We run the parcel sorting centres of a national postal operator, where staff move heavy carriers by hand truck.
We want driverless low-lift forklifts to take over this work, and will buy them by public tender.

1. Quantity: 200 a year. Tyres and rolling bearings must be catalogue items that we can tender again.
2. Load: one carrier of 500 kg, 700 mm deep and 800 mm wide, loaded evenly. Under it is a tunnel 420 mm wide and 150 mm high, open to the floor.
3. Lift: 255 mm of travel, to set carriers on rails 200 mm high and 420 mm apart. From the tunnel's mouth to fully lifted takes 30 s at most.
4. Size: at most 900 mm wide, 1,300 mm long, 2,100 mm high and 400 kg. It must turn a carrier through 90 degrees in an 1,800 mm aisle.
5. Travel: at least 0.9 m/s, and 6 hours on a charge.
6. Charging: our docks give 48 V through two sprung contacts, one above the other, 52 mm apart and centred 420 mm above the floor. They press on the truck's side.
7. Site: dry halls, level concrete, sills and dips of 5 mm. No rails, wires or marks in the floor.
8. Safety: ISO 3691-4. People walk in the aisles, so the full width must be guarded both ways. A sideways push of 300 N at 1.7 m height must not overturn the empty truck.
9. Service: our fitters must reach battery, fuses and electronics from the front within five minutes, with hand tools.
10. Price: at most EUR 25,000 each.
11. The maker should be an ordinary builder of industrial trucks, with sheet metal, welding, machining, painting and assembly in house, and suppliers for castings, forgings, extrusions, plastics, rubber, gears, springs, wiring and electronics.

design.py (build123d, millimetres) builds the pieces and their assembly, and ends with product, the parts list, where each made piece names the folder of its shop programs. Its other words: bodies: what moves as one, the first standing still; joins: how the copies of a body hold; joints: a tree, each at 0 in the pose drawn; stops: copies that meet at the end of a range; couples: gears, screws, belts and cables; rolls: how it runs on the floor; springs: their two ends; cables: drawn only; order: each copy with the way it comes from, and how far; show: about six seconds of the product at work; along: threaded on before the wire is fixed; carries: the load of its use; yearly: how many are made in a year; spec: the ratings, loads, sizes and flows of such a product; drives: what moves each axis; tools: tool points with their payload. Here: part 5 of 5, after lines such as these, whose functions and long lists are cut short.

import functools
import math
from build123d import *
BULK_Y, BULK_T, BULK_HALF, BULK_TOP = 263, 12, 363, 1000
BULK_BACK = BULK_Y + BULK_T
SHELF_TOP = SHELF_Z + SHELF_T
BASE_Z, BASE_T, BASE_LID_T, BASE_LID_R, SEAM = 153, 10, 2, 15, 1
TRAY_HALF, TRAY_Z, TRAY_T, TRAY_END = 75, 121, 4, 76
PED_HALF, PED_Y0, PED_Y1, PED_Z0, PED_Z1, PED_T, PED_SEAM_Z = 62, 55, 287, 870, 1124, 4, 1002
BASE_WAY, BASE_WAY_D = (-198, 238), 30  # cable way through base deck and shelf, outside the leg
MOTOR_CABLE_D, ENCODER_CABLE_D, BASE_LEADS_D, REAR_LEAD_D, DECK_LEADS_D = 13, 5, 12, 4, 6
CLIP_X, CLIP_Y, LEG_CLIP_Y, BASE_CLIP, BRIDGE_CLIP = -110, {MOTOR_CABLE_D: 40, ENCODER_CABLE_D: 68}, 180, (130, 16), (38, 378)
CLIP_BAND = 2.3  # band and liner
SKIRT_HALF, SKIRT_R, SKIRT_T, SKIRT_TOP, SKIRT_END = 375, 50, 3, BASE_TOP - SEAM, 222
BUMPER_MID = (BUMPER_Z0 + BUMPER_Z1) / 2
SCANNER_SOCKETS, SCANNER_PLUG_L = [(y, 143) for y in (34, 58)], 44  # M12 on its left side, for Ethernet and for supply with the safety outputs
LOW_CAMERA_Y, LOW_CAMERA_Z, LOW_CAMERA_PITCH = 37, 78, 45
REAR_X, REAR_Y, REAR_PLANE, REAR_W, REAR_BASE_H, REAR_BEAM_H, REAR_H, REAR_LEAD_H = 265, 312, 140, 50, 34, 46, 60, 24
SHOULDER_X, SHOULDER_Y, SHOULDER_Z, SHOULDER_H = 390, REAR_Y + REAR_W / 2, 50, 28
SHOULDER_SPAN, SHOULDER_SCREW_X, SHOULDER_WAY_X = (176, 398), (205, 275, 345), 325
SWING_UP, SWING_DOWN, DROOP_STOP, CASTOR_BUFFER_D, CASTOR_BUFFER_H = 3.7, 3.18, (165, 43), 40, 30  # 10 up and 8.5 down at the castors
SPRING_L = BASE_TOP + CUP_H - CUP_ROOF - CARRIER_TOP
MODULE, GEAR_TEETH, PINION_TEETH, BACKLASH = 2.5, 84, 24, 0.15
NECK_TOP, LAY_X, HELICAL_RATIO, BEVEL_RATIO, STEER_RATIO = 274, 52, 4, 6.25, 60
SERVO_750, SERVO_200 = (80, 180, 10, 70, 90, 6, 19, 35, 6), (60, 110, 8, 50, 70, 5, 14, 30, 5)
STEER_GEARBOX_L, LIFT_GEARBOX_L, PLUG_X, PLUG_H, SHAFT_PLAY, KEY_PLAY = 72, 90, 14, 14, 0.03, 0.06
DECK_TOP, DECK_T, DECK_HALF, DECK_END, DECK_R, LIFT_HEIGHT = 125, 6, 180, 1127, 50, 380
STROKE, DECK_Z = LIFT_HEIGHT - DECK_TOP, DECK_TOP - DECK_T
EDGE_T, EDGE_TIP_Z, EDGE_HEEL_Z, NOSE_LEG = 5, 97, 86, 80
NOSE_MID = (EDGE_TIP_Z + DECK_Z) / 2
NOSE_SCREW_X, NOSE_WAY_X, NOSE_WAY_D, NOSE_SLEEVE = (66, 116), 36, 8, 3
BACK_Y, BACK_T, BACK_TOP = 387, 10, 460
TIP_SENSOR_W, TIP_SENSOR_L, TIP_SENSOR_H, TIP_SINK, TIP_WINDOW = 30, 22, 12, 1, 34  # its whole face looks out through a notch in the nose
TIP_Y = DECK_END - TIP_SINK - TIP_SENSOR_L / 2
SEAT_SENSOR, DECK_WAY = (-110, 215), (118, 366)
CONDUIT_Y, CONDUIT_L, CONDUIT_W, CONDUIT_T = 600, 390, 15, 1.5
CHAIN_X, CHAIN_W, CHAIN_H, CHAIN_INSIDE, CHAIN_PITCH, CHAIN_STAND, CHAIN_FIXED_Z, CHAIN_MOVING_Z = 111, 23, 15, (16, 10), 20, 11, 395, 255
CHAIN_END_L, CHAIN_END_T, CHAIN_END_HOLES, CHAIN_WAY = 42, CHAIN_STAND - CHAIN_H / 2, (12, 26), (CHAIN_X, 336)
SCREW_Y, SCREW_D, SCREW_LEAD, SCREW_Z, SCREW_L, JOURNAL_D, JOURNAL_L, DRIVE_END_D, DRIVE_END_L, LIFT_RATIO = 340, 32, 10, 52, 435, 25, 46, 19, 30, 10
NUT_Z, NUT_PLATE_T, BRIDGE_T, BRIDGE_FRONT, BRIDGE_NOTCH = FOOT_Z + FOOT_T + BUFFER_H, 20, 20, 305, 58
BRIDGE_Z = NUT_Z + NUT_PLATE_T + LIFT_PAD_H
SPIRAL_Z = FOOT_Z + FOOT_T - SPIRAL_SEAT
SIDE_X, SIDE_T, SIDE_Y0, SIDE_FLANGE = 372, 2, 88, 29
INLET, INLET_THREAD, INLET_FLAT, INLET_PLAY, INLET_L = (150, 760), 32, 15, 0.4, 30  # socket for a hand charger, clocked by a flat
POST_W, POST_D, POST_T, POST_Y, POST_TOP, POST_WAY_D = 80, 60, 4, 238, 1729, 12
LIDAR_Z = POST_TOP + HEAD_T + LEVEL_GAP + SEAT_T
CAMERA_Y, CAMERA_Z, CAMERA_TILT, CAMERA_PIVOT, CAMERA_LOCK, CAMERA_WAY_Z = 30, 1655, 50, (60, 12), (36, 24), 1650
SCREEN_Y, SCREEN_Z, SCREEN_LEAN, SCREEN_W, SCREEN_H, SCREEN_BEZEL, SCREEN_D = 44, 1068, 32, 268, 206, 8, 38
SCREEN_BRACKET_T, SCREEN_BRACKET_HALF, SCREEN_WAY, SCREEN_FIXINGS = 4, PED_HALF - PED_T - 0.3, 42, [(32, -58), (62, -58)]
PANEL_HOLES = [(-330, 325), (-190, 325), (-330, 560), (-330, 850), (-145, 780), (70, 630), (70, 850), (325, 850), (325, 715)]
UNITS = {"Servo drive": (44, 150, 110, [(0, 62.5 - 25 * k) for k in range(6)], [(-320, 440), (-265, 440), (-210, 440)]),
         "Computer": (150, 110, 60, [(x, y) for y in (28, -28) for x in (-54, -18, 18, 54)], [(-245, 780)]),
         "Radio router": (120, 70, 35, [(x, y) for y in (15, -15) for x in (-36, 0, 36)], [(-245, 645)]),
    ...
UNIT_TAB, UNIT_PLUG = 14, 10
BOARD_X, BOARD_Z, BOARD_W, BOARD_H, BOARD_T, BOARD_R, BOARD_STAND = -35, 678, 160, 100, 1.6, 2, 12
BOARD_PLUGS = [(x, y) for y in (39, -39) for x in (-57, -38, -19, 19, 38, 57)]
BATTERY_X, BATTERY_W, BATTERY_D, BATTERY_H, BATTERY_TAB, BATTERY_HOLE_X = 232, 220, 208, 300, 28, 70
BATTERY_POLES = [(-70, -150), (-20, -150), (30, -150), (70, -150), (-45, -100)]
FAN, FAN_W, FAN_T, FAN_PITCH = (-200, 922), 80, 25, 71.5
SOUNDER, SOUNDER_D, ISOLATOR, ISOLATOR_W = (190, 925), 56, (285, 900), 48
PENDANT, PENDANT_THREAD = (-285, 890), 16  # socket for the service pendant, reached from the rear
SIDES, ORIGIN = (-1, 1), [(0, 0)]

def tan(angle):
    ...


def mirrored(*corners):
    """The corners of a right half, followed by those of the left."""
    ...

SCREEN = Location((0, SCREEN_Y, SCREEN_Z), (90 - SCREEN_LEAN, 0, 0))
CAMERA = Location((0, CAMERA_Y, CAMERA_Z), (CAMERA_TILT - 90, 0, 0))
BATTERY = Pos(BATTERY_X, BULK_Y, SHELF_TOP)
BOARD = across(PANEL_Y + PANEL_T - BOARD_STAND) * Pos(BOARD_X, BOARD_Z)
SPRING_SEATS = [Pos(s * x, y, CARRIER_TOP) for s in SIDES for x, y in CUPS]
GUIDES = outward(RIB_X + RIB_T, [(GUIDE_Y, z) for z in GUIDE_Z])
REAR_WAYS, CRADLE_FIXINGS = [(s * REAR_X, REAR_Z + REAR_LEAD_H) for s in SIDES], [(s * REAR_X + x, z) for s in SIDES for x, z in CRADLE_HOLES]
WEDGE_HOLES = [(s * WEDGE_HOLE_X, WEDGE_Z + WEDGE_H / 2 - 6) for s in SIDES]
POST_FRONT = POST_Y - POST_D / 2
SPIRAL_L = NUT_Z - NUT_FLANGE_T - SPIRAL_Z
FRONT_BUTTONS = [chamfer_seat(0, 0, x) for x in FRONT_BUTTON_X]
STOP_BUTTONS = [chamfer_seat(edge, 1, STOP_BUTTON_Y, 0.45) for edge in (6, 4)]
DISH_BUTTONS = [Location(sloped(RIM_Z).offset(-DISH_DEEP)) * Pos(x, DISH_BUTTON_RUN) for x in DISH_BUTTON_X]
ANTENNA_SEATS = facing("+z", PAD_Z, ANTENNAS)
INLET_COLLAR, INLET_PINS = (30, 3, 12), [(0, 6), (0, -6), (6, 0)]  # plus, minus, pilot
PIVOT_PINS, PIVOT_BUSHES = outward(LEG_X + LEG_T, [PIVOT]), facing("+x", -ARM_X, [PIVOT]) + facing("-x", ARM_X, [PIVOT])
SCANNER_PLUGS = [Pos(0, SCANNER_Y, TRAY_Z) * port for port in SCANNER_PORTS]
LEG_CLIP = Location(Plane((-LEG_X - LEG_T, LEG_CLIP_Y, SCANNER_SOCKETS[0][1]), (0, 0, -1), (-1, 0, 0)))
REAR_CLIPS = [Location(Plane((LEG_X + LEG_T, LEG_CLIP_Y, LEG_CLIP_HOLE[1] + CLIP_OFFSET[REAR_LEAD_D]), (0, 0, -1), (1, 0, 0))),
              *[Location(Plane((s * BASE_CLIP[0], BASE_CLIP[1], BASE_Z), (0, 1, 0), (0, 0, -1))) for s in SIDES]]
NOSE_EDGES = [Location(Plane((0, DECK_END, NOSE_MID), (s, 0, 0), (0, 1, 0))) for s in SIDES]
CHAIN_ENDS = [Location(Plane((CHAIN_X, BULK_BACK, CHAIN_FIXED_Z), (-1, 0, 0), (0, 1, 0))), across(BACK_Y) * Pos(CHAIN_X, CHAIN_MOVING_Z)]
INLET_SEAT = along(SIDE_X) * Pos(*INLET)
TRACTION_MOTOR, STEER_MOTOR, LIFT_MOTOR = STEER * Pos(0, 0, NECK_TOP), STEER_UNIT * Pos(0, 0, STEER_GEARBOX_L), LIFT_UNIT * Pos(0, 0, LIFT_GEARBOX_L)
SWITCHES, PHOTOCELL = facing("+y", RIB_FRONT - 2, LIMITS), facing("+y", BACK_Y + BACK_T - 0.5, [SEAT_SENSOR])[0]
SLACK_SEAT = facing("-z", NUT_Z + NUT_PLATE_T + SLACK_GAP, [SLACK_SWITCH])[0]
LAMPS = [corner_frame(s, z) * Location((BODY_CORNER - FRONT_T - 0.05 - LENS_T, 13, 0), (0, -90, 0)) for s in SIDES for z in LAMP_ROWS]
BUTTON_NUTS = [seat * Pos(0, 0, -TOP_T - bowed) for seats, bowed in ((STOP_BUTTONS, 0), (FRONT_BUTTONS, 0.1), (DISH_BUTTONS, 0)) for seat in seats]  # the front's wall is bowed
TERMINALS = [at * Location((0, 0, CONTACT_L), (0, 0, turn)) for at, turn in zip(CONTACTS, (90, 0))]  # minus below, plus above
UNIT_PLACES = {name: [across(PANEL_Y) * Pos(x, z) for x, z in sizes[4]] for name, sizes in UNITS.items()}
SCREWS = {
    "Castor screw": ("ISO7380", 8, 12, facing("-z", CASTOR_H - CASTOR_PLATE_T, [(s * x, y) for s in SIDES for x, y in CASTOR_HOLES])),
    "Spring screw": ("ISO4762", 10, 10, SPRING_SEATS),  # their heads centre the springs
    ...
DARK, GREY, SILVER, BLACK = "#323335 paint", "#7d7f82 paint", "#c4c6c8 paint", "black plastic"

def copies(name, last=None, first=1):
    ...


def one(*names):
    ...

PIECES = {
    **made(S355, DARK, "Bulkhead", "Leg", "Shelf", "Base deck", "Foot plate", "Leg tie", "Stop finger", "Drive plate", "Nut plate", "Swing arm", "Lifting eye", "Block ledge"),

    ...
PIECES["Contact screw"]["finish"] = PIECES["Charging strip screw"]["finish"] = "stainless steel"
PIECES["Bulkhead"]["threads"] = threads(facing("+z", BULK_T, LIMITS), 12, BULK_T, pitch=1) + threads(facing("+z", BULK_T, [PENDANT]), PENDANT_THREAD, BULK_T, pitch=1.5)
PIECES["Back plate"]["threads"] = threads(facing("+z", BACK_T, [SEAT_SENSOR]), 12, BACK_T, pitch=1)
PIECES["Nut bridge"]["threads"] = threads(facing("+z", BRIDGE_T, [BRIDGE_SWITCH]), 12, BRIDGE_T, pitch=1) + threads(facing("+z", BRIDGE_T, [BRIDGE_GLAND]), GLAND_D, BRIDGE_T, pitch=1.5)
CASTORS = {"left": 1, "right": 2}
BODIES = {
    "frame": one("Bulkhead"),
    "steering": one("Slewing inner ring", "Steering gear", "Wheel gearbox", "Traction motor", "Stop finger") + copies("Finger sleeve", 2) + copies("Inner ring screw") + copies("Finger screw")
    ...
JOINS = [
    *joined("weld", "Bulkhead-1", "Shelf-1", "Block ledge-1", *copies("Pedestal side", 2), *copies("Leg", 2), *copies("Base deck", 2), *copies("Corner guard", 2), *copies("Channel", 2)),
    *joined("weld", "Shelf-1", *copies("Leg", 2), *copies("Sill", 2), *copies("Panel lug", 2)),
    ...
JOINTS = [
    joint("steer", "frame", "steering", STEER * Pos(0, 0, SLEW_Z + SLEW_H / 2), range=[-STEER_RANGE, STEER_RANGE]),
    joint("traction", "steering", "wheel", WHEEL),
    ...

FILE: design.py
COUPLES = [
    {"follows": "layshaft", "drive": "traction", "ratio": BEVEL_RATIO, "between": one("Wheel gearbox layshaft", "Wheel gearbox output"), "unit": True},
    {"follows": "traction rotor", "drive": "layshaft", "ratio": -HELICAL_RATIO, "between": one("Wheel gearbox input", "Wheel gearbox layshaft"), "unit": True},
    {"follows": "pinion", "drive": "steer", "ratio": -GEAR_TEETH / PINION_TEETH, "between": one("Steering pinion", "Steering gear")},
    {"follows": "steering rotor", "drive": "pinion", "ratio": STEER_RATIO, "between": one("Steering gearbox sun", "Steering gearbox carrier"), "unit": True},
    {"follows": "screw", "drive": "lift", "ratio": -360 / SCREW_LEAD, "between": one("Ball screw", "Ball nut"), "unit": True},
    {"follows": "lift rotor", "drive": "screw", "ratio": LIFT_RATIO, "between": one("Lift gearbox sun", "Lift gearbox carrier"), "unit": True},
]

UP, DOWN, FRONT, REAR, LEFT, RIGHT = (0, 0, 1), (0, 0, -1), (0, -1, 0), (0, 1, 0), (-1, 0, 0), (1, 0, 0)


def put(names, way=None, travel=0, *then):
    """A step of the order: the copies come from that way; further moves lead on out of the product."""
    step = {"put": [names] if isinstance(names, str) else names}
    if then:
        return {**step, "path": [list(Vector(way) * travel), *map(list, then)]}
    return {**step, "from": list(way), "travel": travel} if way else step


def each(name, places, travel, first=1):
    """A step for each copy, along the z axis of its place."""
    return [put(f"{name}-{k}", Plane(at).z_dir * math.copysign(1, travel), abs(travel)) for k, at in enumerate(places, first)]


def drive_in(name, first=1, last=None, lift=0):
    """The screws of that name; those that point the same way go in at one step. With lift, they come from the front at that height."""
    _, _, length, places = SCREWS[name]
    ways = {}
    for copy, at in list(zip(copies(name), places))[first - 1:last]:
        ways.setdefault(tuple(round(v, 6) for v in Plane(at).z_dir), []).append(copy)
    return [put(names, way, lift, OUT) if lift else put(names, way, length + 5) for way, names in ways.items()]


def group(name, *steps):
    return {"group": name, "steps": list(steps)}


OUT = (0, -400, 0)
ORDER = [
    # Frame
    put("Bulkhead-1"), put(copies("Leg", 2), FRONT, 900),
    *[step for side, k in CASTORS.items() for step in (
        group(f"{side} base", put(f"Base deck-{k}"), put(copies("Spring cup", 2 * k, 2 * k - 1), UP, 20), put(f"Drive shield-{k}", UP, 60), put(f"Base lid-{k}", UP, 60)), put(f"@{side} base", FRONT, 300))],
    put("Shelf-1", FRONT, 320), put(copies("Sill", 2), FRONT, 300), put(copies("Panel lug", 2), UP, 20), put(copies("Skirt post", 4), DOWN, 150), put("Scanner tray-1", FRONT, 100),
    put(copies("Corner guard", 2), REAR, 80), put(copies("Shoulder plate", 2), REAR, 80), put(copies("Channel", 2), UP, 900), put(copies("Lifting eye", 2), UP, 320), put("Block ledge-1", REAR, 100),
    put("Foot plate-1", DOWN, 30), put("Leg tie-1", DOWN, 30), put(copies("Pedestal side", 2), UP, 150), put(one("Pedestal front", "Pedestal brow"), FRONT, 80),
    put("Pedestal back-1", REAR, 20), put("Pedestal flange-1", UP, 20),
    put("Shelf grommet-1", UP, 25, OUT), put("Base grommet-1", UP, 60, OUT), put("Bulkhead grommet-1", FRONT, 60), put(copies("Lead grommet", 2) + copies("Lead grommet", 5, 4), REAR, 30), put("Pendant socket-1", REAR, 30),
    put(one("Motor cable clip", "Encoder cable clip"), UP, 20), put("Base cable clip-1", LEFT, 20, (0, 0, -160)), put("Scanner cable clip-1", RIGHT, 20, (0, 0, -160)),
    put(copies("Scanner cable clip", 3, 2), DOWN, 160), *drive_in("Clip screw", last=6),
    # Load rollers and castors
    *[put([f"Load roller-{k}", f"Load roller tyre-{k}", f"Load roller bearings-{k}"], UP, 150) for k in (1, 2)],
    put(["Middle spacer-1", *copies("Outer spacer", 2)], UP, 100), put("Load axle-1", RIGHT, 400), put("Axle pin-1", DOWN, 60),
    group("swing frame", put("Swing tube-1"), put(copies("Swing arm", 2), UP, 60), put(copies("Castor carrier", 2), UP, 20), *each("Pivot bush", PIVOT_BUSHES, 30),
          *[put([f"Castor plate-{k}", f"Castor fork-{k}", f"Castor wheel-{k}"], DOWN, 60) for k in (1, 2)], *drive_in("Castor screw", lift=120), put(copies("Castor buffer", 2), UP, 20),
          *drive_in("Spring screw"), put(copies("Castor spring", 4), UP, 40)),
    put("@swing frame", DOWN, 180), *[put(f"Pivot pin-{k}", Plane(at).z_dir, 55, (0, 0, -100)) for k, at in enumerate(PIVOT_PINS, 1)], *drive_in("Droop screw"),
    # Carriage and lift drive
    put("Splash guard-1", UP, 15, (0, 150, 0), (0, 0, 100)), *drive_in("Splash guard screw"), put(["Lead grommet-3", "Chain bracket-1"], REAR, 120), *drive_in("Chain screw", last=2),
    put(copies("Buffer", 2), UP, 25, (0, 300, 0)), put("Screw cover-1", UP, 80, (0, 300, 0)),
    group("nut", put("Nut plate-1"), put(copies("Nut pin", 2), UP, 30), put(copies("Lift pad", 2), UP, 90), put(one("Ball screw", "Ball nut"), DOWN, 500), *drive_in("Ball nut screw")),
    put("@nut", UP, 100, (0, 300, 0)),
    group("carriage", put("Deck-1"), put("Back plate-1", UP, 20), put(copies("Fork rib", 2), FRONT, 900), put("Nut bridge-1", FRONT, 120), put(copies("Deck edge", 2), DOWN, 60),
          put("Deck nose-1", DOWN, 60), put("Conduit-1", DOWN, 80), put("Tip shelf-1", DOWN, 60),
          *[step for name in ("Guide roller pin", "Guide roller", "Guide roller cover") for step in each(name, GUIDES, 60)],
          put("Conduit bush-1", FRONT, 12, (0, 0, -80)), put("Conduit bush-2", REAR, 12, (0, 0, -80)), put("Tip lid-1", UP, 20), *drive_in("Lid screw"), put("Tip sensor-1", DOWN, 60), *drive_in("Tip sensor screw"),
          *[put([f"Nose edge rail-{k}", f"Nose edge-{k}"], REAR, 30) for k in (1, 2)], *drive_in("Nose edge screw"),
          put("Gland-1", UP, 400), put("Slack switch-1", DOWN, 120), put("Thin nut-6", DOWN, 100), put("Seat sensor-1", REAR, 50), put("Thin nut-5", FRONT, 120),
          put(copies("Deck cable clip", 2), UP, 400), *drive_in("Clip screw", first=7), put("Chain bracket-2", FRONT, 120), *drive_in("Chain screw", first=3), put(copies("Buffer", 4, 3), UP, 400)),
    put("@carriage", UP, 1150), put("Bearing block-1", UP, 110, (0, 200, 0)), *drive_in("Block screw"),
    *[put([f"Thrust bearing inner ring-{k}", f"Thrust bearing outer ring-{k}"], UP, 700) for k in (1, 2)],
    put("Lock nut-1", UP, 700), put("Coupling-1", UP, 700), put("Lantern-1", UP, 700), *drive_in("Lantern screw"),
    put(one("Lift gearbox", "Lift gearbox sun", "Lift gearbox carrier"), UP, 650), put(one("Lift motor", "Lift rotor"), UP, 550), *drive_in("Lift motor screw"),
    put(copies("Proximity switch", 2), FRONT, 300), put(copies("Thin nut", 4, 3), FRONT, 300), put("Mast guard-1", UP, 25, (0, 150, 0)), *drive_in("Mast guard screw"),
    # Steered drive
    group("slewing", put("Drive plate-1"), put(one("Slewing outer ring", "Slewing inner ring"), UP, 30), *drive_in("Outer ring screw"), put(copies("Drive shim", 3), UP, 30)),
    put("@slewing", DOWN, 22, OUT), *drive_in("Drive plate screw"), put(copies("Stop sleeve", 2), UP, 30, OUT), *drive_in("Stop screw"),
    group("drive", put(one("Wheel gearbox", "Wheel gearbox input", "Wheel gearbox layshaft", "Wheel gearbox output")), group("drive wheel", put("Wheel hub-1"), put(one("Drive tyre", "Tyre band"), LEFT, 70)),
          put("@drive wheel", LEFT, 120), *drive_in("Wheel screw"), put("Steering gear-1", UP, 60)),
    put("@drive", DOWN, 280), *drive_in("Inner ring screw", lift=110), put(copies("Finger sleeve", 2), UP, 30, OUT), put("Stop finger-1", UP, 20, OUT), *drive_in("Finger screw"),
    put(one("Traction motor", "Traction rotor"), UP, 80, OUT), *drive_in("Traction motor screw", lift=220),
    put("Steering pinion-1", DOWN, 4, (-300, 0, 0)), put(one("Steering gearbox", "Steering gearbox sun", "Steering gearbox carrier"), UP, 90, OUT),
    put(one("Steering motor", "Steering rotor"), UP, 40, OUT), *drive_in("Steering motor screw"), put("Pinion washer-1", DOWN, 230), *drive_in("Pinion screw"),
    put("Gear guard-1", FRONT, 300), *drive_in("Gear guard screw"),
    # Electrics
    group("electrics", put("Electrical plate-1"), put(copies("Standoff", 6), REAR, 20), put("IO board-1", FRONT, 20), *drive_in("Board screw"),
          put([copy for name, places in UNIT_PLACES.items() for copy in copies(name, len(places))], FRONT, 130), *drive_in("Unit screw")),
    put(copies("Plate spacer", len(PANEL_HOLES)), FRONT, 300), put("@electrics", FRONT, 300), *drive_in("Plate screw"),
    put(one("Fan", "Sounder", "Isolator"), FRONT, 300), *drive_in("Fan screw"), *drive_in("Fitting screw"),
    put("Battery-1", FRONT, 300), *drive_in("Battery foot screw"), *drive_in("Battery ear screw"), put("Scanner-1", FRONT, 100), *drive_in("Scanner screw"),
    *[put(f"Scanner plug-{k}", LEFT, 46, OUT) for k in (1, 2)],
    *[step for side, k in CASTORS.items() for step in (
        group(f"{side} scanner", put(f"Scanner cradle-{k}"), put(f"Rear scanner-{k}", REAR, 70), *drive_in("Rear scanner screw", 2 * k - 1, 2 * k)), put(f"@{side} scanner", REAR, 80))],
    *drive_in("Cradle screw"),
    *[put([f"Shoulder edge rail-{k}", f"Shoulder edge-{k}"], REAR, 30) for k in (1, 2)], *drive_in("Shoulder edge screw"),
    # Skirt and side panels
    group("skirt", put("Skirt-1"), put(one("Bumper rail", "Bumper"), FRONT, 300), *drive_in("Bumper screw"),
          group("low camera", put("Low bracket-1"), put("Low camera-1", FRONT, 50), *drive_in("Low camera screw")), put("@low camera", REAR, 260), *drive_in("Low bracket screw")),
    put("@skirt", FRONT, 300), put("Skirt strap-1", LEFT, 40), put("Skirt strap-2", RIGHT, 40), *drive_in("Skirt screw"),
    group("left side", put("Left panel-1"), put(copies("Clinch nut", 3), FRONT, 10, (60, 0, 0)), put("Grip-1", LEFT, 20)), put("@left side", LEFT, 60),
    group("right side", put("Right panel-1"), put(copies("Clinch nut", 6, 4), FRONT, 10, (-60, 0, 0)), put("Charging block-1", RIGHT, 20), *drive_in("Charging block screw"),
          put(copies("Charging strip", 2), RIGHT, 20), *drive_in("Charging strip screw"), *drive_in("Contact screw"),
          *[put(copies(name, 2), LEFT, 50) for name in ("Contact sleeve", "Ring terminal", "Contact washer", "Terminal nut")],
          put(one("Charging socket", "Charging socket cap"), RIGHT, 50), put("Socket nut-1", LEFT, 50)),
    put("@right side", RIGHT, 60), *drive_in("Side panel screw"), *drive_in("Lug screw"), put("Cover hanger-1", FRONT, 80), *drive_in("Hanger screw"),
    # Post, head and screen
    group("post", put("Post-1"), put("Post foot-1", DOWN, 20), put("Post head-1", UP, 20), put("Post grommet-1", FRONT, 70),
          group("camera", put("Visor bar-1"), put(copies("Camera cheek", 2), DOWN, 130), put("Depth camera-1", FRONT, 120), *drive_in("Camera screw")), put("@camera", FRONT, 100), *drive_in("Hood screw"),
          put("Camera visor-1", UP, 15, OUT), *drive_in("Visor screw"),
          group("recorder", put("Recorder housing-1"), put("Recorder-1", REAR, 30)), put("@recorder", FRONT, 40), *drive_in("Recorder screw")),
    put("@post", UP, 30), *drive_in("Post screw"), put(copies("Levelling spacer", 4), UP, 20),
    group("head", put("Lidar seat-1"), put(one("Lidar", "Lidar window", "Lidar cap"), UP, 20), *drive_in("Lidar screw"), put(copies("Pillar", 2), UP, 130), *drive_in("Pillar foot screw")),
    put("@head", UP, 30), *drive_in("Levelling screw"), put("Roof carrier-1", UP, 20), *drive_in("Pillar top screw"), put("Roof-1", UP, 20), *drive_in("Roof screw"),
    group("screen", put("Screen bracket-1"), put("Screen-1", Plane(SCREEN).z_dir, 20), *drive_in("Screen screw")),
    put("@screen", Plane(SCREEN).z_dir, 120), *drive_in("Screen bracket screw"),
    # The covers go on last. With its two screws out, the front one is pulled off its magnets, and opens battery, drives and boards.
    group("top", put("Top cover-1"), put(copies("Cover block", 4), DOWN, 220), *each("Stop button seal", STOP_BUTTONS, 60),
          *[put([f"{name}-{k}", f"{name} {top}-{k}"], Plane(at).z_dir, 60) for name, top, places in (
              ("Stop button", "head", STOP_BUTTONS), ("Front button", "cap", FRONT_BUTTONS), ("White button", "cap", DISH_BUTTONS[:1] + DISH_BUTTONS[2:]), ("Reset button", "cap", DISH_BUTTONS[1:2]))
            for k, at in enumerate(places, 1)],
          *each("Button nut", BUTTON_NUTS, -50), *each("Stop button contacts", STOP_BUTTONS, -50), put(copies("Antenna", 2), UP, 30), put(copies("Thin nut", 2), DOWN, 250)),
    put("@top", FRONT, 330), *drive_in("Top cover screw"),
    group("front", put("Front cover-1"), put(copies("Upper lens", 2) + copies("Lower lens", 2), REAR, 100), *each("Lamp", LAMPS, 40), put(copies("Cover block", 6, 5), REAR, 120),
          put(copies("Cover magnet", 4), REAR, 120)),
    put("@front", FRONT, 300), put(copies("Cover washer", 2), FRONT, 40), *drive_in("Cover screw"),
]


def bent(d, body, points):
    """Points and headings of a cable that runs straight between corners, and round each at four diameters."""
    points = [Vector(p) for p, q in zip(points, [None, *points]) if q is None or (Vector(p) - Vector(q)).length > 0.01]
    ways = [(b - a).normalized() for a, b in zip(points, points[1:])]
    stops = [(points[0], ways[0])]
    for p, a, b in zip(points[1:], ways, ways[1:]):
        if run := round(4 * d * tan(a.get_angle(b) / 2), 2):
            stops += [(p - a * run, a), (p + b * run, b)]
    return [[body, list(p), list(way)] for p, way in [*stops, (points[-1], ways[-1])]]


def cable(d, finish, points, body=None, *first):
    """A cable on the frame. With a body it starts on that one, and hangs free between the two."""
    return {"d": d, "finish": finish, "through": (bent(d, body, first) if body else []) + bent(d, "frame", points)}


def lead(start, *moves):
    points = [Vector(start)]
    for move in moves:
        points.append(points[-1] + move)
    return points


def tail(seat, z, length):
    """A lead that leaves a part along its own z axis."""
    return [(seat * Pos(0, 0, z + k * length)).position for k in (0, 1)]

def plug(name, k, copy=1, aside=0):
    _, _, depth, plugs, places = UNITS[name]
    return lead((UNIT_PLACES[name][copy - 1] * Pos(plugs[k][0] + aside, plugs[k][1], depth + UNIT_PLUG)).position)


def socket(k, aside=0):
    """Connector Jk of the IO board."""
    return lead((BOARD * Pos(BOARD_PLUGS[k - 1][0] + aside, BOARD_PLUGS[k - 1][1], BOARD_T)).position)


def pole(k, rise, aside=0):
    return tail(BATTERY * Pos(BATTERY_POLES[k][0] + aside, BATTERY_POLES[k][1]), BATTERY_H + UNIT_PLUG, rise)


def motor_plug(motor, servo, side, rise):
    return tail(motor * Pos(side * PLUG_X, 0), servo[1] + PLUG_H, rise)


def patch(a, b, lane, level=None):
    """From one lead to another in the plane y = lane: straight, or across at that level."""
    p, q = a[-1], b[-1]
    return [*a, (p.X, lane, p.Z), *([(p.X, lane, level), (q.X, lane, level)] if level else []), (q.X, lane, q.Z), *reversed(b)]


def lamp_lead(k, up, aside=0, rise=13):
    return tail(Pos(0, 0, 4 * up) * LAMPS[k] * Pos(0, aside), 8, rise)


def through_clip(d, x, k):
    """From the foot of the free loop over the traction motor, down to the shelf, through its P-clip and up to plug k of the traction drive."""
    y, low, end = CLIP_Y[d], SHELF_TOP + d / 2 + CLIP_BAND, plug(DRIVE, k, 2)[0]
    return [(x, y, 470), (x, y, low), (end.X, y, low), (end.X, y, end.Z), end]


def from_terminal(k, *moves):
    return lead((TERMINALS[k] * Pos(22, 0, 3.25)).position, *moves)


def safe(port):
    return plug("Safety controller", SAFETY_PORTS.index(port))


def from_base(start, k, lane):
    """Lead k of the bundle that passes the clip on the left leg, rises through both grommets outside that leg, and runs forward over the shelf."""
    (a, b), (x, y), level = BUNDLE[k], BASE_WAY, SHELF_TOP + 24
    clip = (LEG_CLIP * Pos(-b, 0, BASE_LEADS_D / 2 + CLIP_BAND - a)).position
    return [*start, Vector(clip.X, start[-1].Y, clip.Z), clip + (0, 12, 0), *[Vector(x + a, y + b, z) for z in (clip.Z, level)], Vector(clip.X, lane, level)]


def from_rear(k, *points):
    """The lead of a rear scanner, forward through the bulkhead's foot."""
    x, z = REAR_WAYS[k]
    return [Vector(p) for p in ((x, REAR_Y - REAR_W / 2, z), (x, BASE_WAY[1] - 2, z), *points)]


def under_scanner():
    """From the clip on the right leg forward, and across through the clips under the base decks, dipping under the scanner's tray."""
    x, _, z = (REAR_CLIPS[0] * Pos(0, 0, REAR_LEAD_D / 2 + CLIP_BAND)).position
    y, high, low = BASE_CLIP[1], BASE_Z - REAR_LEAD_D / 2 - CLIP_BAND, TRAY_Z - 15
    dip = mirrored((BASE_CLIP[0] - 18, y, high), (TRAY_HALF + 13, y, low))
    return [(x, BASE_WAY[1] - 2, z), (x, LEG_CLIP_Y - 12, z), (x, y, high), *dip, (-BASE_CLIP[0] - 12, y, high)]


def through_conduit(aside, *start):
    """From the deck's tip through the conduit, and up through the gland in the nut bridge."""
    (x, y), z = DECK_WAY, DECK_Z - CONDUIT_W / 2
    return [*start, (aside, CONDUIT_Y + CONDUIT_L + 10, z), (aside, CONDUIT_Y - 12, z), (x + aside, BACK_Y + 50, EDGE_HEEL_Z), (x + aside, y, EDGE_HEEL_Z), (x + aside, y, BRIDGE_Z + BRIDGE_T + 26)]


def over_bridge(aside, *start):
    """From the left side across the nut bridge, through its two clips, which keep it under the mast guard at full lift."""
    return [*start, *[(x, BRIDGE_CLIP[1] + aside, BRIDGE_Z + BRIDGE_T + DECK_LEADS_D / 2 + CLIP_BAND) for x in (-BRIDGE_CLIP[0] - 14, CHAIN_X + aside - CHAIN_LEAD_PITCH)]]


def chain_mouth(k, x):
    """Where the links leave the cheeks of end bracket k."""
    return [(CHAIN_ENDS[k] * Pos(x, CHAIN_H / 2 + ahead, CHAIN_STAND)).position for ahead in (0, 1)]


def chain_lead(k, finish, start, rise, end, lane):
    """Lead k of the four that lie side by side in the energy chain; from its fixed end it passes the bulkhead, and rises beside the battery."""
    x = CHAIN_X + (k - 1.5) * CHAIN_LEAD_PITCH
    fixed = lead((x, BULK_BACK + CHAIN_STAND, CHAIN_FIXED_Z), (0, 0, CHAIN_WAY[1] - CHAIN_FIXED_Z), (0, -66, 0), (0, 0, rise - CHAIN_WAY[1]))
    return cable(3, finish, patch(fixed, end, lane, rise), "carriage", *start, *[(x, BACK_Y - CHAIN_STAND, CHAIN_MOVING_Z - back) for back in (CHAIN_END_L + 6, 0)])


def inlet(k, length):
    return tail(INLET_SEAT * Pos(*INLET_PINS[k]), -INLET_L, -length)


def nose_lead(k, aside, *moves):
    return lead((NOSE_EDGES[k] * Pos(NOSE_WAY_X + aside, 0, -EDGE_T - NOSE_SLEEVE)).position, *moves)


RED, MINUS, POWER, DATA, SAFE, WIRE = "#b02820 plastic", "black rubber", "#e07820 plastic", "#2e7d4f plastic", "#e8b414 plastic", "#8a8c90 plastic"
DRIVE, BUNDLE, CORE_D, CHAIN_LEAD_PITCH, BESIDE = "Servo drive", [(-2.6, 0), (2.6, 0), (0, -3.8), (0, 3.8)], 1.4, 3.3, 1.6
SAFETY_PORTS = ["pendant", "left stop", "reset", "right stop", "supply", "precharge", "network", "torque off", "traction speed", "steering angle", "third contactor", "second contactor",
                "left rear", "right rear", "lift height", "spare", "pilot", "first contactor", "edge", "scanner", "spare", "slack", "tip", "nose edge"]
DOWN_POST = lambda start, y, z: [*start, Vector(0, y, start[-1].Z), Vector(0, y, z)]
FROM_SCANNER = lambda k, lane: from_base(tail(SCANNER_PLUGS[k], SCANNER_PLUG_L, 20), k, lane)
FROM_EDGE = lead((-SKIRT_HALF, BASE_WAY[1] + 8, BUMPER_MID), (35, 0, 0), (0, 0, 85), (SKIRT_HALF - 35 + BASE_WAY[0], 0, 0), (0, 0, 185), (24, -132, 0))
FROM_LEFT_REAR = from_rear(0, *lead((BASE_WAY[0] - 8, BASE_WAY[1] - 2, REAR_WAYS[0][1]), (0, 0, 179), (26, -145, 0)))
PAST_HANGER = lambda a, b: [(s * 70, PED_Y0 - 20, PED_Z0 + 12) for s in (1, -1) if a.position.X > 0 > b.position.X]
BUTTON_CHAIN = [(DISH_BUTTONS[2], -36), (DISH_BUTTONS[3], -36), (FRONT_BUTTONS[2], -30), (FRONT_BUTTONS[1], -30), (FRONT_BUTTONS[0], -30), (DISH_BUTTONS[0], -36)]

# Supply rails
#   48 V, 50 A fuse: battery, isolator, fuse box, two contactors in series, then the bus of the three drives (lift, traction, steering), on 10 and 6 mm2.
#     Each contactor has its own coil output and mirror contact. The second closes first, the precharge relay bridges the first with 47 ohm (1 A), and that closes once the bus is full.
#   48 V, 10 A fuse: fuse box to both converters, on 1.5 mm2.
#   48 V, 32 A fuse: from the charging strips through the third contactor to the battery's charging port, 25 A on 6 mm2. It closes only at standstill in the dock; else the plus strip is dead.
#   48 V, a second 32 A fuse: from the charging socket straight to that port, on 6 mm2, so that a hand charger revives a truck whose controls are off. Its pilot locks the drives while it is plugged in.
#   48 V, 2 A fuse: from the plus strip to the battery's wake input, on 0.75 mm2. The battery switches the truck off at 10%; a live dock wakes it, and the controls then close the third contactor.
#   24 V, 10 A: converter to the safety controller (three scanners, bumper, shoulder and nose edges, tip sensor, slack switch, stop buttons, reset, pendant, pilot, coils) and, on 1 mm2, to the IO board.
#   12 V, 8 A: converter to the router and the computer, whose ports feed lidar, both depth cameras, recorder and screen.
# Each drive feeds its motor, and the brake of lift and traction, through one cable (those two on 4 mm2, for 19 A and a peak of 53 A), and reads the encoder through a second.
# The drives' logic and brake outputs take 24 V from the cable that brings their safe stop pair. Computer and last drive terminate the CAN.
# Each drive passes its encoder on to the safety controller, which picks the scanners' fields from speed, direction, steering angle and lift height, and reports to the computer by Ethernet.
# Deck first it allows only 0.3 m/s, from which the laden truck stops within 0.1 m; the two rear scanners then guard the whole width, from the shoulders to 0.3 m beyond the tip.
# With the deck between 0 and 100, or where their fields shrink to enter a carrier, it creeps at 0.05 m/s, and stops within the 5 mm that the nose and shoulder edges give.
# Laden, it allows deck first only at full lift, with only the rails masked.
# The scanners' warning fields slow the truck. Their protective fields, the tip sensor and the slack switch call a safe stop 1: the motors brake along a watched ramp, and the brakes close at standstill.
# Stop buttons, bumper, shoulder and nose edges do the same, and then open the bus contactors.
# The pendant jogs a stranded truck, or lifts the traction brake from its own battery so that it can be towed.
# The lift drive weighs the load by its motor's current while it lifts, and passes that on with its encoder; the safety controller sets the traction drive's torque limit from it.
# The IO board reads the two lift limits, the seat sensor, which only says that a carrier is home, and the buttons, and switches lamps, fan and sounder. CAN joins computer, board, drives and battery.
# Signal cables carry their own plus and minus. Cables that run together are tied into a harness, whose ties are left undrawn
# Each cover's leads have a plug and a service loop, and are drawn plain
CABLES = [
    # Battery circuit
    cable(6, RED, patch(pole(1, 26), lead((ISOLATOR[0] - 12, BULK_Y - 55, ISOLATOR[1])), 113, 900)),
    cable(6, RED, patch(lead((ISOLATOR[0] + 12, BULK_Y - 55, ISOLATOR[1])), plug("Fuse box", 0), 170)),
    cable(6, RED, patch(plug("Fuse box", 2), plug("Contactor", 0, 2), 134)),
    cable(6, RED, patch(plug("Contactor", 1, 2), plug("Contactor", 1, 1, 3), 142)),
    cable(6, RED, patch(plug("Contactor", 0, 1, -4), plug(DRIVE, 0, 3, -5), 102, 692)),
    cable(3, RED, patch(plug("Contactor", 1, 1, -5), plug("Precharge relay", 1), 154)),
    cable(3, RED, patch(plug("Precharge relay", 0), plug("Contactor", 0, 1, 5), 154)),
    cable(6, MINUS, patch(pole(0, 26, -4), plug(DRIVE, 0, 3, 5), 62, 615)),
    cable(5, RED, patch(plug(DRIVE, 1, 3, -5), plug(DRIVE, 0, 2, -5), 98)),
    cable(5, MINUS, patch(plug(DRIVE, 1, 3, 5), plug(DRIVE, 0, 2, 5), 106)),
    cable(5, RED, patch(plug(DRIVE, 1, 2, -5), plug(DRIVE, 0, 1, -5), 106)),
    cable(5, MINUS, patch(plug(DRIVE, 1, 2, 5), plug(DRIVE, 0, 1, 5), 98)),
    # Charging
    cable(5, MINUS, [*from_terminal(0, (0, 22, 0), (0, 0, 218)), *pole(2, 23, -3)[::-1]]),
    cable(5, RED, patch(from_terminal(1, (0, 0, 130)), plug("Fuse box", 4), 138, 654)),
    cable(5, RED, patch(plug("Fuse box", 3), plug("Contactor", 1, 3), 146)),
    cable(5, RED, patch(plug("Contactor", 0, 3), pole(3, 38, 3), 113, 692)),
    cable(5, RED, patch(inlet(0, 41), plug("Fuse box", 7), INLET[0])),
    cable(5, RED, [*lead(*plug("Fuse box", 6), (0, -99, 0)), *pole(3, 30, -3)[::-1]]),
    cable(5, MINUS, [*inlet(1, 22), (SIDE_X - INLET_L - 22, 90, 650), *pole(2, 61, 3)[::-1]]),
    cable(3, SAFE, patch(inlet(2, 14), safe("pilot"), 104)),
    cable(2, RED, [*lead(*plug("Fuse box", 5), (0, -44, 0)), *pole(4, 20, 4)[::-1]]),
    # Converters
    cable(4, RED, patch(plug("Fuse box", 1), plug("Converter 24 V", 0, aside=5), 162)),
    cable(4, MINUS, patch(pole(0, 18, 4), plug("Converter 24 V", 0, aside=-5), 113, 785)),
    cable(5, MINUS, patch(plug("Converter 24 V", 2), plug("Converter 12 V", 0), 170)),
    cable(5, MINUS, patch(plug("Converter 24 V", 3), safe("supply"), 126)),
    cable(5, MINUS, patch(plug("Converter 24 V", 1), socket(6), 170, 717)),
    cable(5, MINUS, patch(plug("Converter 12 V", 1), plug("Computer", 7), 112)),
    cable(4, MINUS, patch(plug("Converter 12 V", 2), plug("Radio router", 3), 152, 630)),
    # Motors with their brakes, and encoders
    cable(MOTOR_CABLE_D, POWER, through_clip(MOTOR_CABLE_D, -30, 3), "steering", *motor_plug(TRACTION_MOTOR, SERVO_750, -1, 20)),
    cable(ENCODER_CABLE_D, DATA, through_clip(ENCODER_CABLE_D, -12, 4), "steering", *motor_plug(TRACTION_MOTOR, SERVO_750, 1, 20)),
    cable(6, POWER, patch(motor_plug(STEER_MOTOR, SERVO_200, 1, 28), plug(DRIVE, 3, 3), 102, 427.5)),
    cable(ENCODER_CABLE_D, DATA, patch(motor_plug(STEER_MOTOR, SERVO_200, -1, 22), plug(DRIVE, 4, 3), 106, 402.5)),
    cable(MOTOR_CABLE_D, POWER, patch(motor_plug(LIFT_MOTOR, SERVO_750, -1, 52), plug(DRIVE, 3), 72, 590)),
    cable(ENCODER_CABLE_D, DATA, patch(motor_plug(LIFT_MOTOR, SERVO_750, 1, 52), plug(DRIVE, 4), 86, 575)),
    # Safety circuit
    cable(4, SAFE, patch(tail(STOP_BUTTONS[0], -47, -18), safe("left stop"), 124, 865)),
    cable(4, SAFE, patch(tail(STOP_BUTTONS[1], -47, -18), safe("right stop"), 126, 865)),
    cable(3, SAFE, patch(tail(DISH_BUTTONS[1], -36, -22), safe("reset"), 118, 858)),
    cable(5, SAFE, patch(lead((PENDANT[0], BULK_BACK - 15, PENDANT[1])), safe("pendant"), 112)),
    cable(3, SAFE, patch(FROM_EDGE, safe("edge"), 114, 735)),
    # The bumper's 8k2 loop runs out to the left shoulder edge and back on four cores, then through the bumper to the right one, which ends it
    *[cable(3, SAFE, [(s * SHOULDER_WAY_X, SHOULDER_Y - EDGE_T - NOSE_SLEEVE, SHOULDER_Z), (s * SHOULDER_WAY_X, SKIRT_END + 10, SHOULDER_Z), (s * SKIRT_HALF, SKIRT_END + 10, SHOULDER_Z)]) for s in SIDES],
    cable(5, SAFE, patch(FROM_SCANNER(1, 120), safe("scanner"), 120, 720)),
    cable(REAR_LEAD_D, SAFE, patch(FROM_LEFT_REAR, safe("left rear"), 91, 705)),
    cable(REAR_LEAD_D, SAFE, patch(from_base(from_rear(1, *under_scanner()), 3, 96), safe("right rear"), 96, 700)),
    *[cable(4, DATA, patch(plug(DRIVE, 5, k), safe(port), lane, 600 + 2 * lane)) for k, port, lane in ((1, "lift height", 54), (2, "traction speed", 58), (3, "steering angle", 50))],
    cable(4, SAFE, patch(safe("torque off"), plug(DRIVE, 2, 3, 7), 80, 452.5)),
    cable(3, SAFE, patch(safe("precharge"), plug("Precharge relay", 2), 134)),
    *[cable(4, SAFE, patch(safe(f"{which} contactor"), plug("Contactor", 2, k), 135 - 5 * k)) for k, which in enumerate(("first", "second", "third"), 1)],
    # Energy chain and the deck's leads. Its links keep one bend radius at every height; they are drawn as two plain bands from bracket to bracket
    *[cable(CHAIN_H, BLACK, chain_mouth(0, -x)[::-1], "carriage", *chain_mouth(1, x))
      for x in (s * (CHAIN_W - CHAIN_H) / 2 for s in SIDES)],
    chain_lead(0, SAFE, over_bridge(-BESIDE, *tail(SLACK_SEAT, -38, -16)), 596, safe("slack"), 126),
    chain_lead(1, WIRE, over_bridge(BESIDE, *lead(tail(PHOTOCELL, -38, 0)[0], (0, -13, 0), (0, 0, -25), (0, 34, 0), (0, 0, -25))), 610, socket(9), 220),
    chain_lead(2, SAFE, through_conduit(-BESIDE, *lead((0, TIP_Y - TIP_SENSOR_L / 2, NOSE_MID), (0, -30, 0))), 602, safe("tip"), 126),
    chain_lead(3, SAFE, through_conduit(BESIDE, *nose_lead(1, BESIDE, (0, -45, 0))), 608, safe("nose edge"), 126),
    {"d": 3, "finish": SAFE, "through": bent(3, "carriage", nose_lead(1, -BESIDE, (0, -30, -6)) + nose_lead(0, 0, (0, -30, -6))[::-1])},  # the left edge ends the 8k2 loop
    # CAN, with the safe stop pair from drive to drive
    cable(4, DATA, patch(plug("Computer", 6), socket(3), 158)),
    cable(3, DATA, patch(socket(11), plug(DRIVE, 2, 3), 110, 560)),
    cable(3, DATA, patch(socket(10), pole(4, 20, -4), 163)),
    cable(4, DATA, patch(plug(DRIVE, 2, 3, -7), plug(DRIVE, 2, 2, 5), 110)),
    cable(4, DATA, patch(plug(DRIVE, 2, 2, -5), plug(DRIVE, 2), 110)),
    # Lidar, cameras, screen, Ethernet and radio
    cable(6, DATA, patch(lead((0, POST_Y + 1, LIDAR_Z), (0, 0, 915 - LIDAR_Z)), plug("Computer", 0), 146, 858)),
    cable(5, DATA, patch(DOWN_POST([*tail(CAMERA * Location((0, 72, 17), (-90, 0, 0)), 0, 20), Vector(0, 160, CAMERA_WAY_Z)], POST_Y - 8, 932), plug("Computer", 1), 134, 858)),
    cable(3, DATA, patch(DOWN_POST(lead((0, POST_FRONT, WEDGE_HOLES[0][1])), POST_Y - 17, 948), plug("Computer", 2), 162, 858)),
    cable(6, DATA, patch([*tail(SCREEN * Pos(0, SCREEN_WAY), -SCREEN_D, -30), Vector(0, 104, 975)], plug("Computer", 3), 104, 858)),
    cable(4, DATA, patch(from_base(lead((-45, LOW_CAMERA_Y - 13, LOW_CAMERA_Z), (-80, 0, 0), (0, 0, 61.5)), 2, 108), plug("Computer", 4), 108, 752)),
    cable(5, DATA, patch(plug("Computer", 5), plug("Radio router", 1), 154)),
    cable(5, DATA, patch(FROM_SCANNER(0, 120), plug("Radio router", 4), 120, 630)),
    cable(5, DATA, patch(safe("network"), plug("Radio router", 5), 126)),
    cable(3, MINUS, patch(tail(ANTENNA_SEATS[0], -14, -70), plug("Radio router", 0), 174)),
    cable(3, MINUS, patch(tail(ANTENNA_SEATS[1], -14, -70), plug("Radio router", 2), 174, 858)),
    # IO board
    cable(3, WIRE, patch(lead(tail(SWITCHES[1], -38, 0)[0]), socket(1), 220)),
    cable(3, WIRE, patch(lead((FAN[0] + FAN_W / 2, BULK_Y - 12, FAN[1] - 22), (14, 0, 0)), socket(2), 216, 717)),
    cable(3, WIRE, patch(tail(DISH_BUTTONS[2] * Pos(-3, 0), -36, -22), socket(4), 134, 717)),
    cable(3, WIRE, patch(lead((SOUNDER[0], BULK_Y - 28, SOUNDER[1])), socket(5), 220, 744)),
    cable(3, WIRE, patch(lead(tail(SWITCHES[0], -38, 0)[0], (0, -14, 0), (0, 0, 110)), socket(8), 206, 577)),
    *[cable(CORE_D, core, patch(lamp_lead(lamp, 1, 3 * s, 26), socket(k, s), 46 + s, 620 + s)) for lamp, k in ((2, 7), (6, 12)) for core, s in ((RED, -1), (MINUS, 1))],
    *[cable(CORE_D, core, [*lamp_lead(k + a, -1, aside), *lamp_lead(k + b, 1, aside)[::-1]]) for k in (0, 4) for a, b in ((2, 1), (1, 0), (0, 3)) for core, aside in ((RED, -3), (MINUS, 3))],
    *[cable(3, WIRE, [*tail(a * Pos(3, 0), za, -15), *PAST_HANGER(a, b), *tail(b * Pos(-3, 0), zb, -15)[::-1]]) for (a, za), (b, zb) in zip(BUTTON_CHAIN, BUTTON_CHAIN[1:])],
]

product = {
    "name": "Driverless low-lift forklift, 500 kg",
    "yearly": 200,
    "pieces": PIECES,
    "bodies": BODIES,
    "joins": JOINS,
    "joints": JOINTS,
    "couples": COUPLES,
    "stops": [{"joint": "lift", "at": 0, "between": ["Nut plate-1", "Buffer-1"]}, {"joint": "lift", "at": STROKE, "between": ["Buffer-3", "Bearing block-1"]},
              {"joint": "lift-off", "at": 0, "between": ["Nut bridge-1", "Lift pad-1"]},
              {"joint": "suspension", "at": SWING_UP, "between": ["Castor buffer-1", "Base deck-1"]}, {"joint": "suspension", "at": -SWING_DOWN, "between": ["Swing arm-1", "Droop screw-1"]}],
    "springs": [*[{"copy": f"Castor spring-{k}", "from": ["swing frame", list(seat.position)], "to": ["frame", list((seat * Pos(0, 0, SPRING_L)).position)]} for k, seat in enumerate(SPRING_SEATS, 1)],
                {"copy": "Screw cover-1", "from": ["frame", [0, SCREW_Y, SPIRAL_Z]], "to": ["nut", [0, SCREW_Y, SPIRAL_Z + SPIRAL_L]]}],
    # Steering and traction are rated at their motors' torque through the gearing, less losses; the lift lower, to suit its coupling. The drives' current limits set the peaks.
    # Traction takes its peak only after the lift has weighed 250 kg or more, and until the deck is lowered again. Else, and after power-up, it is held to the brake's 80 N m, at which the load rollers stay down.
    # Steered by more than 30 degrees it is held to its rated torque, laden or not. Laden, it gathers speed at 0.3 m/s2, which asks 380 N of a tyre that stands on 1570 N or more; the peak is for braking.
    "drives": [{"joint": "steer", "by": one("Steering motor", "Steering rotor"), "rated": 110, "peak": 200, "speed": 85},
               {"joint": "traction", "by": one("Traction motor", "Traction rotor"), "rated": 54, "peak": 150, "speed": 637, "brake": True},
               {"joint": "lift", "by": one("Lift motor", "Lift rotor"), "rated": 7500, "peak": 10000, "speed": 50, "brake": True}],
    # The rated load's centre is the middle of the deck; the further it lies behind the load rollers, the less the drive wheel grips.
    "tools": [{"on": "Deck-1", "at": [0, (BACK_Y + BACK_T + DECK_END) / 2, DECK_TOP], "payload_kg": 500}],
    "carries": [{"on": ["Deck-1"], "newtons": 4905}],
    "rolls": {"along": [0, 1, 0], "driven_by": "traction",
              "wheels": [["traction", "Drive tyre-1"], *[[f"{side} {wheel}", f"{tyre}-{k}"] for wheel, tyre in (("load roller", "Load roller tyre"), ("castor wheel", "Castor wheel")) for side, k in CASTORS.items()]]},
    "cables": CABLES,
    "order": ORDER,
    "show": [{"move": {"traction": -300}, "seconds": 1.2}, {"move": {"lift": STROKE}, "seconds": 1.5}, {"move": {"steer": 90}, "seconds": 0.8}, {"move": {"steer": -20}, "seconds": 0.8},
             {"move": {"steer": 0}, "seconds": 0.3}, {"move": {"traction": 0}, "seconds": 1.2}, {"move": {"lift": 0}, "seconds": 1.2}],
    "spec": {"size": [800, 1167, 1889], "grams": 300000, "volts": 48, "run_hours": 6,
             "work": [{"drive": "lift", "by": "motor", "out": "lift", "travel": STROKE, "newtons": 5400, "rated": 7500}],
             "loads": [{"on": "Post head-1", "newtons": 300, "way": [1, 0, 0]}, {"on": "Roof-1", "newtons": 200, "way": [0, 0, -1]}, {"on": "Screen-1", "newtons": 200, "way": list(-Plane(SCREEN).z_dir)},
                       {"joint": "steer", "newton_metres": 200}]},
}
